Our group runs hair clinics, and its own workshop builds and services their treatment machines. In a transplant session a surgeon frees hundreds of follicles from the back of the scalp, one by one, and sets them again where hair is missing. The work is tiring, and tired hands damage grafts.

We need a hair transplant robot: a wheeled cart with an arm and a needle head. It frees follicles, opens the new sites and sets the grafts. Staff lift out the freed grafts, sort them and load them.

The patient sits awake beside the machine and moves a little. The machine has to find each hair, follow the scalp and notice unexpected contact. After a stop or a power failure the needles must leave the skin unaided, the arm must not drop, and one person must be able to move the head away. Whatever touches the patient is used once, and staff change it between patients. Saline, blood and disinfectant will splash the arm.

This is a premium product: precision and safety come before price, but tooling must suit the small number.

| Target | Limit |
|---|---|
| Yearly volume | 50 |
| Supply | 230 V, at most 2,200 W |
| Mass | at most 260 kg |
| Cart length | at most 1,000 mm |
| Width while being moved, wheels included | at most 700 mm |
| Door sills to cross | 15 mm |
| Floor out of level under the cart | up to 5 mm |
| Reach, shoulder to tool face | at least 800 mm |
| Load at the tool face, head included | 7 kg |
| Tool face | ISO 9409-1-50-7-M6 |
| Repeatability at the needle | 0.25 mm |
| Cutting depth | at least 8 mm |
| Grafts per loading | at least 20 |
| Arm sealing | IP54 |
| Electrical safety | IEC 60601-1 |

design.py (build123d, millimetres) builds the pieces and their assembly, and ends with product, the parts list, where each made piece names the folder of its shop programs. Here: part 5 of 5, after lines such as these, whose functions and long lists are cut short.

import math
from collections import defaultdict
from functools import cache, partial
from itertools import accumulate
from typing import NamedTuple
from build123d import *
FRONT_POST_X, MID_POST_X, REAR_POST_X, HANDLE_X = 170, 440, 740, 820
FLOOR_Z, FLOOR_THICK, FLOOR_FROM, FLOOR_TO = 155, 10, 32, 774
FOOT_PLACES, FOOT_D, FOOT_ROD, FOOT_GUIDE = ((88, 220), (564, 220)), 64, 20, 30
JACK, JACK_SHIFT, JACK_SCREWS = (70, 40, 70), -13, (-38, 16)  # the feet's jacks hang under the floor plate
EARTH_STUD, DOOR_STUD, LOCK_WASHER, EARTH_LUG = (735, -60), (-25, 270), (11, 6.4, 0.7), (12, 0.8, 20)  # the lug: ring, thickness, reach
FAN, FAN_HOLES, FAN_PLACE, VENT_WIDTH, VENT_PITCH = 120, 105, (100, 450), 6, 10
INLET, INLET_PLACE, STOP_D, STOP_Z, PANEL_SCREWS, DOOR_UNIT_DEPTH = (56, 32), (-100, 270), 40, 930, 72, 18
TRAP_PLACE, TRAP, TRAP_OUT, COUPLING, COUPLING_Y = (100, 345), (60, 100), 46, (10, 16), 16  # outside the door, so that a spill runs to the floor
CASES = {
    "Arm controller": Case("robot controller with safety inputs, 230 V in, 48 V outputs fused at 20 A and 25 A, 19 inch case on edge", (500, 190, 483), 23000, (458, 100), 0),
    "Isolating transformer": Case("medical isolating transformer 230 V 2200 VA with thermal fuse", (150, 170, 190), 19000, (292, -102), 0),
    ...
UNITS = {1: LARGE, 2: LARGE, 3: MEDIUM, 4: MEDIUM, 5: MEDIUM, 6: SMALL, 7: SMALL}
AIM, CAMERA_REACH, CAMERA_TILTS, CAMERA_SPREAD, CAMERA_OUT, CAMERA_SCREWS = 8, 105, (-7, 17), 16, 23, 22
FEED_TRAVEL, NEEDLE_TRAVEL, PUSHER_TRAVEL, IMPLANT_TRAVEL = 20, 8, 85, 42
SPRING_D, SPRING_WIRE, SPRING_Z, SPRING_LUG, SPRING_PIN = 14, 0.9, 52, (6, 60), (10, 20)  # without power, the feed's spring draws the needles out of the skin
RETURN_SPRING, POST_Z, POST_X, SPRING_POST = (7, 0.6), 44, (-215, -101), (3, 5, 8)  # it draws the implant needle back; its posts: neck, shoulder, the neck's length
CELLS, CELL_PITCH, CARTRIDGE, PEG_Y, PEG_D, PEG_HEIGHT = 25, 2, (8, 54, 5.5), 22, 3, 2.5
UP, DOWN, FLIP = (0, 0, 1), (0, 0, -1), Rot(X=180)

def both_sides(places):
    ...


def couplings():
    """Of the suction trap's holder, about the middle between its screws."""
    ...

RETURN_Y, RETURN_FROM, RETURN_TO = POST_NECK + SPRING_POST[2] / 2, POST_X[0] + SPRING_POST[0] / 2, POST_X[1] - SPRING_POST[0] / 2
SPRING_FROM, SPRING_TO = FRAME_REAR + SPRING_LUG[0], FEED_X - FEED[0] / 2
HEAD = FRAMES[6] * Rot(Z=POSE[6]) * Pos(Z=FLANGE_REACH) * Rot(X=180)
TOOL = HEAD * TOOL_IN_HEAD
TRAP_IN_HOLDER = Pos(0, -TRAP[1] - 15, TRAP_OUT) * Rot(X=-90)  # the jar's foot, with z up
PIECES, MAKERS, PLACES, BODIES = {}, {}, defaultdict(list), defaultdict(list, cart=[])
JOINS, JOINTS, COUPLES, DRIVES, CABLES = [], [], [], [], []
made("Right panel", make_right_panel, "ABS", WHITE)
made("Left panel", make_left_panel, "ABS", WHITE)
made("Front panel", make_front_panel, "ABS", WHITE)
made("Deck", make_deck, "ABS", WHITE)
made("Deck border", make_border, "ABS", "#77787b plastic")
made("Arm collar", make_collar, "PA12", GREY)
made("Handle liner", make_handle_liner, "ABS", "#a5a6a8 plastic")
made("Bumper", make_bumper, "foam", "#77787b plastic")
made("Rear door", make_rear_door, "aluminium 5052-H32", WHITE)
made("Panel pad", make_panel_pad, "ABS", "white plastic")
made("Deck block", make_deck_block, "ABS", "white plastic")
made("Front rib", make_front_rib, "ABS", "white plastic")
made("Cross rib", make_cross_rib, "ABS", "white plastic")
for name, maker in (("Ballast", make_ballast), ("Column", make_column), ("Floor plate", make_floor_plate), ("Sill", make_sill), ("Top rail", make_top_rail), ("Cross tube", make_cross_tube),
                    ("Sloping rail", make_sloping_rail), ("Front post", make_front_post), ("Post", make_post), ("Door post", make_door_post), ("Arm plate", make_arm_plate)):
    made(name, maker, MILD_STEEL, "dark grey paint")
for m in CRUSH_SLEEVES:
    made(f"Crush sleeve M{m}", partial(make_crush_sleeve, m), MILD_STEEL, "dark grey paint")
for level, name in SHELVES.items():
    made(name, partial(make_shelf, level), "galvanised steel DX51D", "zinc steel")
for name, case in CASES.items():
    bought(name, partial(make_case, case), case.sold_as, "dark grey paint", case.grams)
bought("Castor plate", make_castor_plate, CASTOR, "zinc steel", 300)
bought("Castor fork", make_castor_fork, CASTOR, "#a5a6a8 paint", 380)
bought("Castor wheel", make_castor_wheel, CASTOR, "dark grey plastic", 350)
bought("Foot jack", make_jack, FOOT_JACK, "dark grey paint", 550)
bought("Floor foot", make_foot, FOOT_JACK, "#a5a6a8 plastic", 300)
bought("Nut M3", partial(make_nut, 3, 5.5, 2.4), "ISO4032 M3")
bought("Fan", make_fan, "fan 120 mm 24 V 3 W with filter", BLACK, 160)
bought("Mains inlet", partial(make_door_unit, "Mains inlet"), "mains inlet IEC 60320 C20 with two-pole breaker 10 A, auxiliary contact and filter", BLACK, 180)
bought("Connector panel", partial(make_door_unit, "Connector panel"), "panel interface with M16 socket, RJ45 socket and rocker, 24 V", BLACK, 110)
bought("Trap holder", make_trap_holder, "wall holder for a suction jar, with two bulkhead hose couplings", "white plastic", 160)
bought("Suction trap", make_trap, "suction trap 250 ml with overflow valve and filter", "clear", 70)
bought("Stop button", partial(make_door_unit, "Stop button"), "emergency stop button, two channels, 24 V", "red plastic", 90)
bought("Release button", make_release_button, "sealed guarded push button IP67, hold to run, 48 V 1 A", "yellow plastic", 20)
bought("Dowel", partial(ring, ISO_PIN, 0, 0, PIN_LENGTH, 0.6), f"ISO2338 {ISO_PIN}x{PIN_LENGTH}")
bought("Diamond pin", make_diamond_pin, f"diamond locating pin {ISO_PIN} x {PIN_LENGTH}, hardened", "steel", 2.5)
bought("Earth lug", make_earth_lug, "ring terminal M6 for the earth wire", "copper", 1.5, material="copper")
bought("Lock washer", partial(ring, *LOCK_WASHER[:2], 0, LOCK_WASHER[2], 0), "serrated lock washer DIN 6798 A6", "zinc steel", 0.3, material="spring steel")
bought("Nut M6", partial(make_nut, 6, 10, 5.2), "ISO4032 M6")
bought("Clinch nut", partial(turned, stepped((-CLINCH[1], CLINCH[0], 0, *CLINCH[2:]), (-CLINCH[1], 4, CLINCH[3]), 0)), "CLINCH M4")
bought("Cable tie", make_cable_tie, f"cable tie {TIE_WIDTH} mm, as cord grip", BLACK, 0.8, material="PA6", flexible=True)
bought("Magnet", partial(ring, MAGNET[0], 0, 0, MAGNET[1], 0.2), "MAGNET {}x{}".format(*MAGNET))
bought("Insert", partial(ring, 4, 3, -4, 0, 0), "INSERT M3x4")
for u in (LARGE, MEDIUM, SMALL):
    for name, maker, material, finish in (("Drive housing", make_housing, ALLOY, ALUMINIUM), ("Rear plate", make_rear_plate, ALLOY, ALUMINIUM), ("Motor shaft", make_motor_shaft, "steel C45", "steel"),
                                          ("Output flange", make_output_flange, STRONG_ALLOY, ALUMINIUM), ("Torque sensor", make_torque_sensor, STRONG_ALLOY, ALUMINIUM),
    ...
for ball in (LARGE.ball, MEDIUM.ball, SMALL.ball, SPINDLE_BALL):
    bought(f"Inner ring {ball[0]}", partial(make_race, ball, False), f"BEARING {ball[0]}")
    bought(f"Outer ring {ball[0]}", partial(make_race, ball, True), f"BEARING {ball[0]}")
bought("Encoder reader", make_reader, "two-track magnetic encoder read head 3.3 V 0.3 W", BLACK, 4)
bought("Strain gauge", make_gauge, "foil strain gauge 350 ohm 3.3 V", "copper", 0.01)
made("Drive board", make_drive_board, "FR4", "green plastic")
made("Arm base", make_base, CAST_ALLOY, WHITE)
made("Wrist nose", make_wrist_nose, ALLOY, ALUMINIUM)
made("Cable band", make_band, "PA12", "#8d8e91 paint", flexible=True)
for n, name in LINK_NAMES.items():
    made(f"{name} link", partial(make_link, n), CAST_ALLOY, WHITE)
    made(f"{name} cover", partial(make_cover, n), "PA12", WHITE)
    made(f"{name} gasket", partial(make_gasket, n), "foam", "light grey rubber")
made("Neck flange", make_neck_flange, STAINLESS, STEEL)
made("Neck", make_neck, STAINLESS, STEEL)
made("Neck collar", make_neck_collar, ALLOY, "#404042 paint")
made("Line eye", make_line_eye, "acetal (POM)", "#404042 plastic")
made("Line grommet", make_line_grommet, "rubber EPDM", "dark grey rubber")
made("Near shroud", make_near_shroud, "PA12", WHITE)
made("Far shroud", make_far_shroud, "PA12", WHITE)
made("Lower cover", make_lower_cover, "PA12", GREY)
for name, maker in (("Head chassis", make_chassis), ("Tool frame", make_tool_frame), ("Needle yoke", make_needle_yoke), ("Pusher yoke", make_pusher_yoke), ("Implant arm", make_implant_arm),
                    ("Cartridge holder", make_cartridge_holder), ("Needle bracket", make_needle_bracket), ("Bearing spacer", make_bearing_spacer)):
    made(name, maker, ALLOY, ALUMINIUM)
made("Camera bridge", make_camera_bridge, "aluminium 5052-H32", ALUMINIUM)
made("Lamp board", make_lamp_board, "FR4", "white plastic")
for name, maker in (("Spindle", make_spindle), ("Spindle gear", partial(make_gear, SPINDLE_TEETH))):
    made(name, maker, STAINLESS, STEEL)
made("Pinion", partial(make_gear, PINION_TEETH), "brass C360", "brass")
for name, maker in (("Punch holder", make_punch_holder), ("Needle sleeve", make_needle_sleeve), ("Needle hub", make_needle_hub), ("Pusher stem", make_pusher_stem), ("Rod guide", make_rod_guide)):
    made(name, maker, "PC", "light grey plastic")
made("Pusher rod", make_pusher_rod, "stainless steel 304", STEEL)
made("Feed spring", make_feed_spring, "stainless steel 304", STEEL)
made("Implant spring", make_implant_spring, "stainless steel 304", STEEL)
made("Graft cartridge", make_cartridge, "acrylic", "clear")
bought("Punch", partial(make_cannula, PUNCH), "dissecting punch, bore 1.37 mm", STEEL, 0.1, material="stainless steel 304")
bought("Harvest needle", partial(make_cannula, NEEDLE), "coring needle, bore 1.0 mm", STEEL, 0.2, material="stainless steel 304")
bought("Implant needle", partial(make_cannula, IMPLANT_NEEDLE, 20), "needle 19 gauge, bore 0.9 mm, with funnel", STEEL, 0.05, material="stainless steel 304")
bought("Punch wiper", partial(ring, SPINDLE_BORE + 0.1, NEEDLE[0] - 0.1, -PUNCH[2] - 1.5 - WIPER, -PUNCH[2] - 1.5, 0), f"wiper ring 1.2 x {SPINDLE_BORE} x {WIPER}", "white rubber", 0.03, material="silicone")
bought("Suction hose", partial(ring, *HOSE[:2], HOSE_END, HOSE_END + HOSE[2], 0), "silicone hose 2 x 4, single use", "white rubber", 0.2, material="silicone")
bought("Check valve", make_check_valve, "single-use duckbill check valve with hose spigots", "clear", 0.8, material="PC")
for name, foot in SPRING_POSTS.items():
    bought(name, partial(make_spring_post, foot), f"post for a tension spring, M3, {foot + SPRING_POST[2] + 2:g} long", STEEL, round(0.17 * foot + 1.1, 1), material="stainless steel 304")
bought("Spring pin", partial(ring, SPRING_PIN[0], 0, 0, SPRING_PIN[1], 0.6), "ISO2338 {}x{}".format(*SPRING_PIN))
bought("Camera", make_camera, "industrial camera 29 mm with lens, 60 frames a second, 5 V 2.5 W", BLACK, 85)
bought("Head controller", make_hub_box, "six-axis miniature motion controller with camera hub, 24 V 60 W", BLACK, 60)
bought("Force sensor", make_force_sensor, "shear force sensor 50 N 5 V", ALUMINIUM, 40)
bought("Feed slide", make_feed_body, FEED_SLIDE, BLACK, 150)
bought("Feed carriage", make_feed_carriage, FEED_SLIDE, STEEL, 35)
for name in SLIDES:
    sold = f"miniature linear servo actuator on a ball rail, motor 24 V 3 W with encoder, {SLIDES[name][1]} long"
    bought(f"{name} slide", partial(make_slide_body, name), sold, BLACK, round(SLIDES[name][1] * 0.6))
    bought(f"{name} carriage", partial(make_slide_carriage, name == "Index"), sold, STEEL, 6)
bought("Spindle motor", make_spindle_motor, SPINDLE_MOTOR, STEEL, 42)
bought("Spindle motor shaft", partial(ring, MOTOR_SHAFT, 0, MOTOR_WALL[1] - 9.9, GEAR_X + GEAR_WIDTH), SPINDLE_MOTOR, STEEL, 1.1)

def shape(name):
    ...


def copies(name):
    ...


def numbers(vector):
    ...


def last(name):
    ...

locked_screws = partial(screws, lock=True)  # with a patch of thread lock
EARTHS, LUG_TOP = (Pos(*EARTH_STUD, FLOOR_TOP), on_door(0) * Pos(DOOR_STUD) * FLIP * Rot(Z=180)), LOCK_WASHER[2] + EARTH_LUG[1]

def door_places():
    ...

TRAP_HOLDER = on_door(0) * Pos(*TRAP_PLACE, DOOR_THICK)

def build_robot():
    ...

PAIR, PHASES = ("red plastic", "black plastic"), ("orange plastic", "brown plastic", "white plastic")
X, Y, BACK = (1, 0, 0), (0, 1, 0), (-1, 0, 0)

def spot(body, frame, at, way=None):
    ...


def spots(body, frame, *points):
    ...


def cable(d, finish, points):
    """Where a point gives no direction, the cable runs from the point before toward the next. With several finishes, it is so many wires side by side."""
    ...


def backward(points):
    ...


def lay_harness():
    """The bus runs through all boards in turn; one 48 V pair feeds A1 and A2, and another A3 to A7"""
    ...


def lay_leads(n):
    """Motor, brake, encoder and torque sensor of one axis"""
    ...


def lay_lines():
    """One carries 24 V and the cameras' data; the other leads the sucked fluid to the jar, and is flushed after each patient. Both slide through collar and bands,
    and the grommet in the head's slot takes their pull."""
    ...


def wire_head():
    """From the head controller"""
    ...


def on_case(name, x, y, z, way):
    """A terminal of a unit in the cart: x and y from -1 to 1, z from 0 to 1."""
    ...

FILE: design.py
def wire_cart():
    units, fans = door_places()
    on, by = on_case, partial(spots, "cart", Pos())
    inlet = lambda x: spot("cart", units["Mains inlet"], (x, 0, -DOOR_UNIT_DEPTH), DOWN)
    cable(7, "grey rubber", inlet(0) + by((728, -100, 292), (690, -100, 314), (430, -100, 314), (398, -100, 335), (380, -100, 382), (335, -100, 390)) + on("Isolating transformer", 0.2, 0, 1, DOWN))
    cable(1.5, PAIR, spot("cart", units["Mains inlet"], (0, -10, -DOOR_UNIT_DEPTH), DOWN) + on("Backup supply", 1, 0.1, 0.6, BACK))
    for place, x, way in zip(EARTHS, (-18, 18), (((752, -122, 236), (737, -104, 190)), ((768, -76, 236), (778, -48, 222)))):
        cable(3, "yellow plastic", inlet(x) + by(*way) + spot("cart", place, (0, -EARTH_LUG[2], LOCK_WASHER[2] + 2), Y))
    cable(7, "grey rubber", on("Isolating transformer", 1, -0.4, 0.34, X) + on("Backup supply", -1, -0.4, 0.5, X))
    cable(7, "grey rubber", on("Backup supply", -1, 0.7, 0.7, BACK) + on("Arm controller", -0.3, -1, 0.19, Y))
    cable(7, "grey rubber", on("Backup supply", -1, -0.7, 0.9, BACK) + by((384, -162, 335)) + on("Vision computer", -1, -0.75, 0.6, X))
    cable(7, "grey rubber", on("Backup supply", -1, -0.3, 0.9, BACK) + by((384, -128, 325), (380, -128, 440)) + on("Low voltage supply", -1, -0.5, 0.6, X))
    cable(2.4, PAIR, on("Low voltage supply", 1, -0.5, 0.5, X) + on("Network switch", -1, -0.5, 0.6, X))
    cable(2, PAIR, on("Network switch", -0.6, -0.5, 1, UP) + by((560, -120, 570), (420, -90, 590), (396, -80, 640)) + on("Suction pump", -1, 0.6, 0.5, X))
    for k, fan in enumerate(fans):
        side = 1 - 2 * k
        cable(1.5, PAIR, on("Low voltage supply", 0.6 - 0.3 * k, 0.6, 1, UP) + by((620, -50, 575), (740, -8 * side, 560), (777, -8 * side, 510)) + spot("cart", fan, (side * FAN / 2, 20, -12), (-side, 0, 0)))
    cable(5, "blue plastic", on("Vision computer", 0.8, 0.6, 1, UP) + by((685, -22, 452), (685, -3, 478), (685, -8, 515), (685, -40, 540)) + on("Network switch", 0.5, 0.6, 1, DOWN))
    cable(5, "blue plastic", on("Network switch", -0.3, 0.6, 1, UP) + on("Arm controller", 0.76, -1, 0.82, Y))
    panel = lambda x, y: spot("cart", units["Connector panel"], (x, y, -DOOR_UNIT_DEPTH), DOWN)
    cable(5, "yellow plastic", spot("cart", units["Stop button"], (0, -12, -DOOR_UNIT_DEPTH), DOWN) + by((790, -20, 880), (776, -118, 680), (774, -118, 600), (745, -118, 585)) + backward(panel(-18, 8)))
    cable(5, "yellow plastic", panel(-18, -8) + by((735, -140, 575), (772, -150, 605), (768, -140, 645)) + on("Safety relay", 1, -0.6, 0.6, BACK))
    cable(5, "yellow plastic", on("Safety relay", 0.6, 0.7, 1, UP) + by((690, -20, 720)) + on("Arm controller", 0.9, -0.4, 1, DOWN))
    up_front = lambda y: by((540, y, 560), (440, y, 585), (408, y, 620), (440, y, 655), (585, y, 650))
    cable(2.4, PAIR, on("Low voltage supply", 0.6, -0.6, 1, UP) + up_front(-165)[1:] + on("Safety relay", -1, -0.7, 0.5, X))
    cable(5, "blue plastic", on("Network switch", 0, -0.7, 1, UP) + up_front(-178) + on("Safety relay", -1, -0.3, 0.5, X))
    cable(5, "blue plastic", panel(0, -6) + on("Network switch", 0.7, 0, 1, DOWN))
    to_front = lambda z: [s for x in (380, 205) for s in spot("cart", Pos(), (x, -6, z), BACK)]  # between the transformer and the arm controller
    cable(7, "grey rubber", on("Backup supply", -1, 0.45, 0.4, BACK) + by((398, -42, 205)) + to_front(196) + by((188, 6, 198)) + on("Auxiliary supply", 1, -0.6, 0.6, BACK))
    cable(2, PAIR, on("Auxiliary supply", 1, 0.4, 0.7, X) + on("Arm controller", -1, -0.2, 0.1, X))
    cable(2, PAIR, on("Low voltage supply", -1, 0.6, 0.5, BACK) + by((405, -50, 480), (396, -10, 380)) + to_front(280) + by((160, -25, 255)) + on("Jack controller", 0.6, 0.4, 1, DOWN))
    cable(4, "grey rubber", panel(18, 0) + by((740, -30, 560), (700, -5, 556), (650, -5, 556), (480, -5, 556), (430, -5, 552), (405, -5, 500), (402, -5, 340)) + to_front(300) + by((140, -25, 265)) + on("Jack controller", 0.1, 0.4, 1, DOWN))
    cable(4, "grey rubber", on("Jack controller", -0.4, 0.4, 1, UP) + by((130, 0, 310), (175, 40, 330)) + on("Arm controller", -1, -0.5, 0.34, X))
    for x, y in both_sides(FOOT_PLACES):  # down past the floor plate's front edge
        side, front = math.copysign(1, y), x < MID_POST_X
        lane = CASES["Jack controller"].at[1] + side * (20 + 10 * front)
        over = by((46, lane, 180), (24, lane + side * 8, 168), (24, lane + side * 20, 148), (45, side * 130, 128))
        over += by((120, side * 192, 140), (280, side * 192, 140), (470, side * 192, 128)) * (not front)
        cable(4, "grey rubber", on("Jack controller", -1, side * (0.45 + 0.2 * front), 0.4, BACK) + over + spot("cart", Pos(x, y), (-35, -side * JACK[1] / 2, FLOOR_Z - JACK[2] / 2), (0, side, 0)))
    cable(8, "clear", on("Suction pump", 1, 0.6, 0.8, X) + by((715, -30, 700), (742, 14, 640), (742, 30, 440), (742, 80, 385)) + spot("cart", TRAP_HOLDER, (*couplings()[1], -COUPLING[1]), UP))
    for x, y in couplings():
        cable(6, "clear", spot("cart", TRAP_HOLDER, (x, y, COUPLING[1]), UP) + spot("cart", TRAP_HOLDER * TRAP_IN_HOLDER, (x, 0, TRAP[1] + 8), DOWN))


def lay_cables():
    for lay in (wire_cart, lay_harness, lay_lines, wire_head):
        lay()
    for n in UNITS:
        lay_leads(n)


if __name__ == "__main__":
    order = build_robot()
    lay_cables()
    assembly = Compound(children=[
        *copies("Right panel"),  # Right panel
        *copies("Left panel"),  # Left panel
        *copies("Front panel"),  # Front panel
        *copies("Deck"),  # Deck
        *copies("Deck border"),  # Deck border
        *copies("Arm collar"),  # Arm collar
        *copies("Handle liner"),  # Handle liner
        *copies("Bumper"),  # Bumper
        *copies("Rear door"),  # Rear door
        *copies("Panel pad"),  # Panel pad
        *copies("Deck block"),  # Deck block
        *copies("Front rib"),  # Front rib
        *copies("Cross rib"),  # Cross rib
        *copies("Ballast"),  # Ballast
        *copies("Column"),  # Column
        *copies("Floor plate"),  # Floor plate
        *copies("Sill"),  # Sill
        *copies("Top rail"),  # Top rail
        *copies("Cross tube"),  # Cross tube
        *copies("Sloping rail"),  # Sloping rail
        *copies("Front post"),  # Front post
        *copies("Post"),  # Post
        *copies("Door post"),  # Door post
        *copies("Arm plate"),  # Arm plate
        *copies("Crush sleeve M5"),  # Crush sleeve M5
        *copies("Crush sleeve M10"),  # Crush sleeve M10
        *copies("Lower shelf"),  # Lower shelf
        *copies("Middle shelf"),  # Middle shelf
        *copies("Upper shelf"),  # Upper shelf
        *copies("Arm controller"),  # Arm controller
        *copies("Isolating transformer"),  # Isolating transformer
        *copies("Backup supply"),  # Backup supply
        *copies("Auxiliary supply"),  # Auxiliary supply
        *copies("Jack controller"),  # Jack controller
        *copies("Vision computer"),  # Vision computer
        *copies("Low voltage supply"),  # Low voltage supply
        *copies("Network switch"),  # Network switch
        *copies("Suction pump"),  # Suction pump
        *copies("Safety relay"),  # Safety relay
        *copies("Castor plate"),  # Castor plate
        *copies("Castor fork"),  # Castor fork
        *copies("Castor wheel"),  # Castor wheel
        *copies("Foot jack"),  # Foot jack
        *copies("Floor foot"),  # Floor foot
        *copies("Nut M3"),  # Nut M3
        *copies("Fan"),  # Fan
        *copies("Mains inlet"),  # Mains inlet
        *copies("Connector panel"),  # Connector panel
        *copies("Trap holder"),  # Trap holder
        *copies("Suction trap"),  # Suction trap
        *copies("Stop button"),  # Stop button
        *copies("Release button"),  # Release button
        *copies("Dowel"),  # Dowel
        *copies("Diamond pin"),  # Diamond pin
        *copies("Earth lug"),  # Earth lug
        *copies("Lock washer"),  # Lock washer
        *copies("Nut M6"),  # Nut M6
        *copies("Clinch nut"),  # Clinch nut
        *copies("Cable tie"),  # Cable tie
        *copies("Magnet"),  # Magnet
        *copies("Insert"),  # Insert
        *copies("Drive housing 32"),  # Drive housing 32
        *copies("Rear plate 32"),  # Rear plate 32
        *copies("Motor shaft 32"),  # Motor shaft 32
        *copies("Output flange 32"),  # Output flange 32
        *copies("Torque sensor 32"),  # Torque sensor 32
        *copies("Inner clamp 32"),  # Inner clamp 32
        *copies("Outer clamp 32"),  # Outer clamp 32
        *copies("Central tube 32"),  # Central tube 32
        *copies("Circular spline 32"),  # Circular spline 32
        *copies("Flexspline 32"),  # Flexspline 32
        *copies("Wave generator 32"),  # Wave generator 32
        *copies("Stator 32"),  # Stator 32
        *copies("Rotor 32"),  # Rotor 32
        *copies("Brake 32"),  # Brake 32
        *copies("Brake disc 32"),  # Brake disc 32
        *copies("Roller inner ring 32"),  # Roller inner ring 32
        *copies("Roller outer ring 32"),  # Roller outer ring 32
        *copies("Motor code ring 32"),  # Motor code ring 32
        *copies("Output code ring 32"),  # Output code ring 32
        *copies("Lip seal 32"),  # Lip seal 32
        *copies("Bearing shim 32"),  # Bearing shim 32
        *copies("Tube bush 32"),  # Tube bush 32
        *copies("Tube liner 32"),  # Tube liner 32
        *copies("Motor grommet 32"),  # Motor grommet 32
        *copies("Lead sleeve 32"),  # Lead sleeve 32
        *copies("Drive housing 25"),  # Drive housing 25
        *copies("Rear plate 25"),  # Rear plate 25
        *copies("Motor shaft 25"),  # Motor shaft 25
        *copies("Output flange 25"),  # Output flange 25
        *copies("Torque sensor 25"),  # Torque sensor 25
        *copies("Inner clamp 25"),  # Inner clamp 25
        *copies("Outer clamp 25"),  # Outer clamp 25
        *copies("Central tube 25"),  # Central tube 25
        *copies("Circular spline 25"),  # Circular spline 25
        *copies("Flexspline 25"),  # Flexspline 25
        *copies("Wave generator 25"),  # Wave generator 25
        *copies("Stator 25"),  # Stator 25
        *copies("Rotor 25"),  # Rotor 25
        *copies("Brake 25"),  # Brake 25
        *copies("Brake disc 25"),  # Brake disc 25
        *copies("Roller inner ring 25"),  # Roller inner ring 25
        *copies("Roller outer ring 25"),  # Roller outer ring 25
        *copies("Motor code ring 25"),  # Motor code ring 25
        *copies("Output code ring 25"),  # Output code ring 25
        *copies("Lip seal 25"),  # Lip seal 25
        *copies("Bearing shim 25"),  # Bearing shim 25
        *copies("Tube bush 25"),  # Tube bush 25
        *copies("Tube liner 25"),  # Tube liner 25
        *copies("Motor grommet 25"),  # Motor grommet 25
        *copies("Lead sleeve 25"),  # Lead sleeve 25
        *copies("Drive housing 20"),  # Drive housing 20
        *copies("Rear plate 20"),  # Rear plate 20
        *copies("Motor shaft 20"),  # Motor shaft 20
        *copies("Output flange 20"),  # Output flange 20
        *copies("Torque sensor 20"),  # Torque sensor 20
        *copies("Inner clamp 20"),  # Inner clamp 20
        *copies("Outer clamp 20"),  # Outer clamp 20
        *copies("Central tube 20"),  # Central tube 20
        *copies("Circular spline 20"),  # Circular spline 20
        *copies("Flexspline 20"),  # Flexspline 20
        *copies("Wave generator 20"),  # Wave generator 20
        *copies("Stator 20"),  # Stator 20
        *copies("Rotor 20"),  # Rotor 20
        *copies("Brake 20"),  # Brake 20
        *copies("Brake disc 20"),  # Brake disc 20
        *copies("Roller inner ring 20"),  # Roller inner ring 20
        *copies("Roller outer ring 20"),  # Roller outer ring 20
        *copies("Motor code ring 20"),  # Motor code ring 20
        *copies("Output code ring 20"),  # Output code ring 20
        *copies("Lip seal 20"),  # Lip seal 20
        *copies("Bearing shim 20"),  # Bearing shim 20
        *copies("Tube bush 20"),  # Tube bush 20
        *copies("Tube liner 20"),  # Tube liner 20
        *copies("Motor grommet 20"),  # Motor grommet 20
        *copies("Lead sleeve 20"),  # Lead sleeve 20
        *copies("Inner ring 6805"),  # Inner ring 6805
        *copies("Outer ring 6805"),  # Outer ring 6805
        *copies("Inner ring 6804"),  # Inner ring 6804
        *copies("Outer ring 6804"),  # Outer ring 6804
        *copies("Inner ring 6803"),  # Inner ring 6803
        *copies("Outer ring 6803"),  # Outer ring 6803
        *copies("Inner ring 688"),  # Inner ring 688
        *copies("Outer ring 688"),  # Outer ring 688
        *copies("Encoder reader"),  # Encoder reader
        *copies("Strain gauge"),  # Strain gauge
        *copies("Drive board"),  # Drive board
        *copies("Arm base"),  # Arm base
        *copies("Wrist nose"),  # Wrist nose
        *copies("Cable band"),  # Cable band
        *copies("Shoulder link"),  # Shoulder link
        *copies("Shoulder cover"),  # Shoulder cover
        *copies("Shoulder gasket"),  # Shoulder gasket
        *copies("Upper arm link"),  # Upper arm link
        *copies("Upper arm cover"),  # Upper arm cover
        *copies("Upper arm gasket"),  # Upper arm gasket
        *copies("Elbow link"),  # Elbow link
        *copies("Elbow cover"),  # Elbow cover
        *copies("Elbow gasket"),  # Elbow gasket
        *copies("Forearm link"),  # Forearm link
        *copies("Forearm cover"),  # Forearm cover
        *copies("Forearm gasket"),  # Forearm gasket
        *copies("Wrist fork link"),  # Wrist fork link
        *copies("Wrist fork cover"),  # Wrist fork cover
        *copies("Wrist fork gasket"),  # Wrist fork gasket
        *copies("Wrist link"),  # Wrist link
        *copies("Wrist cover"),  # Wrist cover
        *copies("Wrist gasket"),  # Wrist gasket
        *copies("Neck flange"),  # Neck flange
        *copies("Neck"),  # Neck
        *copies("Neck collar"),  # Neck collar
        *copies("Line eye"),  # Line eye
        *copies("Line grommet"),  # Line grommet
        *copies("Near shroud"),  # Near shroud
        *copies("Far shroud"),  # Far shroud
        *copies("Lower cover"),  # Lower cover
        *copies("Head chassis"),  # Head chassis
        *copies("Tool frame"),  # Tool frame
        *copies("Needle yoke"),  # Needle yoke
        *copies("Pusher yoke"),  # Pusher yoke
        *copies("Implant arm"),  # Implant arm
        *copies("Cartridge holder"),  # Cartridge holder
        *copies("Needle bracket"),  # Needle bracket
        *copies("Bearing spacer"),  # Bearing spacer
        *copies("Camera bridge"),  # Camera bridge
        *copies("Lamp board"),  # Lamp board
        *copies("Spindle"),  # Spindle
        *copies("Spindle gear"),  # Spindle gear
        *copies("Pinion"),  # Pinion
        *copies("Punch holder"),  # Punch holder
        *copies("Needle sleeve"),  # Needle sleeve
        *copies("Needle hub"),  # Needle hub
        *copies("Pusher stem"),  # Pusher stem
        *copies("Rod guide"),  # Rod guide
        *copies("Pusher rod"),  # Pusher rod
        *copies("Feed spring"),  # Feed spring
        *copies("Implant spring"),  # Implant spring
        *copies("Graft cartridge"),  # Graft cartridge
        *copies("Punch"),  # Punch
        *copies("Harvest needle"),  # Harvest needle
        *copies("Implant needle"),  # Implant needle
        *copies("Punch wiper"),  # Punch wiper
        *copies("Suction hose"),  # Suction hose
        *copies("Check valve"),  # Check valve
        *copies("Long spring post"),  # Long spring post
        *copies("Short spring post"),  # Short spring post
        *copies("Spring pin"),  # Spring pin
        *copies("Camera"),  # Camera
        *copies("Head controller"),  # Head controller
        *copies("Force sensor"),  # Force sensor
        *copies("Feed slide"),  # Feed slide
        *copies("Feed carriage"),  # Feed carriage
        *copies("Needle slide"),  # Needle slide
        *copies("Needle carriage"),  # Needle carriage
        *copies("Pusher slide"),  # Pusher slide
        *copies("Pusher carriage"),  # Pusher carriage
        *copies("Index slide"),  # Index slide
        *copies("Index carriage"),  # Index carriage
        *copies("Implant slide"),  # Implant slide
        *copies("Implant carriage"),  # Implant carriage
        *copies("Spindle motor"),  # Spindle motor
        *copies("Spindle motor shaft"),  # Spindle motor shaft
        *copies("Cap screw M8x12, thread lock"),  # Cap screw M8x12, thread lock
        *copies("Cap screw M6x10"),  # Cap screw M6x10
        *copies("Countersunk screw M6x20, thread lock"),  # Countersunk screw M6x20, thread lock
        *copies("Flanged bush 6x10"),  # Flanged bush 6x10
        *copies("Cap screw M6x20"),  # Cap screw M6x20
        *copies("Flanged bush 6x27"),  # Flanged bush 6x27
        *copies("Cap screw M6x35"),  # Cap screw M6x35
        *copies("Cap screw M6x10, thread lock"),  # Cap screw M6x10, thread lock
        *copies("Cap screw M10x140"),  # Cap screw M10x140
        *copies("Cap screw M10x50"),  # Cap screw M10x50
        *copies("Flanged bush 4x13"),  # Flanged bush 4x13
        *copies("Cap screw M4x20"),  # Cap screw M4x20
        *copies("Cap screw M4x8, thread lock"),  # Cap screw M4x8, thread lock
        *copies("Cap screw M10x55"),  # Cap screw M10x55
        *copies("Cap screw M8x30, thread lock"),  # Cap screw M8x30, thread lock
        *copies("Countersunk screw M3x8, thread lock"),  # Countersunk screw M3x8, thread lock
        *copies("Cap screw M3x12, thread lock"),  # Cap screw M3x12, thread lock
        *copies("Cap screw M5x12, thread lock"),  # Cap screw M5x12, thread lock
        *copies("Cap screw M4x14, thread lock"),  # Cap screw M4x14, thread lock
        *copies("Cap screw M2x8, thread lock"),  # Cap screw M2x8, thread lock
        *copies("Spacer M3x30"),  # Spacer M3x30
        *copies("Cap screw M3x6, thread lock"),  # Cap screw M3x6, thread lock
        *copies("Cap screw M4x40, thread lock"),  # Cap screw M4x40, thread lock
        *copies("Cap screw M5x55"),  # Cap screw M5x55
        *copies("Countersunk screw M5x25, thread lock"),  # Countersunk screw M5x25, thread lock
        *copies("Cap screw M6x16, thread lock"),  # Cap screw M6x16, thread lock
        *copies("Spacer M3x15"),  # Spacer M3x15
        *copies("Cap screw M4x12, thread lock"),  # Cap screw M4x12, thread lock
        *copies("Cap screw M4x25, thread lock"),  # Cap screw M4x25, thread lock
        *copies("Countersunk screw M4x25, thread lock"),  # Countersunk screw M4x25, thread lock
        *copies("Spacer M3x25"),  # Spacer M3x25
        *copies("Cap screw M5x16, thread lock"),  # Cap screw M5x16, thread lock
        *copies("Cap screw M3x8, thread lock"),  # Cap screw M3x8, thread lock
        *copies("Cap screw M3x10, thread lock"),  # Cap screw M3x10, thread lock
        *copies("Cap screw M3x22, thread lock"),  # Cap screw M3x22, thread lock
        *copies("Cap screw M3x50, thread lock"),  # Cap screw M3x50, thread lock
        *copies("Cap screw M6x14, thread lock"),  # Cap screw M6x14, thread lock
        *copies("Cap screw M3x10"),  # Cap screw M3x10
        *copies("Cap screw M3x20"),  # Cap screw M3x20
        *copies("Cap screw M3x8"),  # Cap screw M3x8
        *copies("Spacer M3x8"),  # Spacer M3x8
        *copies("Cap screw M4x16, thread lock"),  # Cap screw M4x16, thread lock
        *copies("Set screw M3x6, thread lock"),  # Set screw M3x6, thread lock
        *copies("Countersunk screw M3x10, thread lock"),  # Countersunk screw M3x10, thread lock
        *copies("Cap screw M3x16, thread lock"),  # Cap screw M3x16, thread lock
        *copies("Cap screw M6x20, thread lock"),  # Cap screw M6x20, thread lock
        *copies("Cap screw M3x22"),  # Cap screw M3x22
        *copies("Set screw M3x4"),  # Set screw M3x4
        *copies("Set screw M3x3"),  # Set screw M3x3
        *copies("Set screw M3x10"),  # Set screw M3x10
        *copies("Set screw M3x6"),  # Set screw M3x6
        *copies("Cap screw M5x50"),  # Cap screw M5x50
        *copies("Button screw M4x10"),  # Button screw M4x10
        *copies("Spacer M4x30"),  # Spacer M4x30
    ])
    product = {
        "name": "ARTAS iX hair transplant robot",
        "yearly": 50,
        "pieces": {name: {**words, **({"threads": shape(name).threads} if hasattr(shape(name), "threads") else {})} for name, words in PIECES.items()},
        "bodies": dict(BODIES),
        "joins": JOINS,
        "joints": JOINTS,  # the arm's ranges are its controller's; it has no stop lugs beyond them
        "couples": COUPLES,
        "drives": DRIVES,
        "springs": [{"copy": "Feed spring-1", "from": ["tool", numbers((TOOL * Pos(SPRING_FROM, 0, SPRING_Z)).position)], "to": ["head", numbers((TOOL * Pos(SPRING_TO, 0, SPRING_Z)).position)]},
                    {"copy": "Implant spring-1", "from": ["tool", numbers((TOOL * Pos(RETURN_FROM, RETURN_Y, POST_Z)).position)],
                     "to": ["implant", numbers((TOOL * Pos(RETURN_TO, RETURN_Y, POST_Z)).position)]}],
        "tools": [{"on": "Neck flange-1", "at": numbers(HEAD.position), "payload_kg": 7}],
        # Mains, 230 V 9.5 A: inlet with two-pole breaker, isolating transformer, backup supply; from there the arm controller, the computer, the 24 V and the auxiliary supply (grey, 7).
        #   The breaker's auxiliary contact (a pair of 1.5) switches the backup supply off with it. Floor plate and rear door each have an earth wire (yellow, 3) on a stud of its own.
        # 48 V, two outputs of the arm controller (red and black, 2.6, of 2.5 mm2): 20 A for A1 and A2, which take 17 A at most, and 25 A for A3 to A7, which take 22 A at most; the controller holds both together to 25 A.
        #   Each feed runs from stud to stud (50 A), so that a board carries its own axis only; its bridge drives its motor (three wires, 9 A peak on a 10.5 A plug).
        # The bus (green, 3) joins all seven boards. Beside CAN FD and 0 V it carries three rails of 48 V:
        #   SAFE, 1.5 A, the controller's safety output: it feeds the brakes (a pair of 1, 0.17 A each) and switches the gate drivers' supply on.
        #   AUX, 0.3 A, or 0.7 A while it feeds FREE, from the auxiliary supply (a pair of 2 to the bus's terminals on the controller): no stop cuts it, so processors, encoders and torque sensors stay awake.
        #   FREE, 0.4 A, from AUX through the release button on the wrist (a pair of 1 to A7's board), only while that is held: it opens A1's brake without processor or controller, so that
        #   the head can be swung off the patient by hand and doesn't fall. Of the other brakes it opens the one that is chosen on the pendant.
        # 12 V and 3.3 V, made on each board from AUX: gate drivers; the read head of both encoders (grey, 2) and the torque sensor's bridge (white, 1; a twisted pair of 0.4 to each gauge).
        # 24 V 10 A, from the low voltage supply (red and black pairs): two fans, the input/output module with the suction pump, the jack controller, and the safety relay.
        #   The jack controller's four bridges run the jacks both ways and read their end switches (grey, 4; 0.8 A each), only while the connector panel's rocker is held (grey, 4),
        #   after a stop too. Each foot goes down until its current shows load, then all lift 3 mm; the contact for all feet loaded (grey, 4) enables the arm controller.
        # 24 V through the safety relay's two contacts in series: the head's line (black, 5; its data cores go on to the switch, blue).
        #   The head controller drives the five slides (a pair and a signal lead of 1) and the spindle motor (three phases of 1), lights both lamps (pairs of 1),
        #   and gives 5 V to the cameras (grey, 2.5) and the force sensor.
        # Suction: harvest needle, needle sleeve, hose, check valve, the second outside line (black, 5), coupling, hose (clear, 6), the 250 ml jar with the only filter,
        #   hose, coupling, hose (clear, 8), pump and its valve.
        # Stop circuit, two channels (yellow, 5): the stop button, the stop button of the surgeon's pendant (at the connector panel), the safety relay, the arm controller's safety inputs.
        #   It cuts the head's 24 V, so that the springs draw the feed and the implant needle back, and the motors' 48 V and SAFE, so that the bridges go dead and the brakes close.
        "cables": CABLES,
        "order": order,
        "show": [
            {"move": {"A1": 25, "A2": 18, "A3": -12, "A4": -12, "A5": 14, "A6": -10, "A7": 30}, "seconds": 2},  # to the donor area
            {"move": {"needle": NEEDLE_TRAVEL, "feed": AIM - 1}, "seconds": 0.4},  # the needle scores
            {"move": {"needle": 0, "feed": 2 * AIM, "spindle": 1440}, "seconds": 0.6, "steady": True},  # the punch dissects
            {"move": {"feed": 0}, "seconds": 0.3},
            {"move": {"A1": -20, "A2": 10, "A3": 15, "A4": -5, "A5": -18, "A6": 12, "A7": -35, "index": 10 * CELL_PITCH}, "seconds": 2},  # to the recipient area
            {"move": {"pusher": PUSHER_TRAVEL - IMPLANT_TRAVEL - 5}, "seconds": 0.4},  # a graft is loaded into the implant needle
            {"move": {"implant": IMPLANT_TRAVEL, "pusher": PUSHER_TRAVEL - 5}, "seconds": 0.5},  # which runs out past the punch
            {"move": {"feed": AIM}, "seconds": 0.2},  # and opens the site
            {"move": {"implant": IMPLANT_TRAVEL - 6}, "seconds": 0.2},  # it slips back over the rod, and leaves the graft
            {"move": {"feed": 0, "implant": 0, "pusher": 0}, "seconds": 0.8},
            {"move": {f"A{n}": 0 for n in UNITS}, "seconds": 1.2},
        ],
        "spec": {"grams": 230000, "volts": 230, "watts": 2200, "mates": [[last("Output flange 20"), "PCD 50"]]},
    }
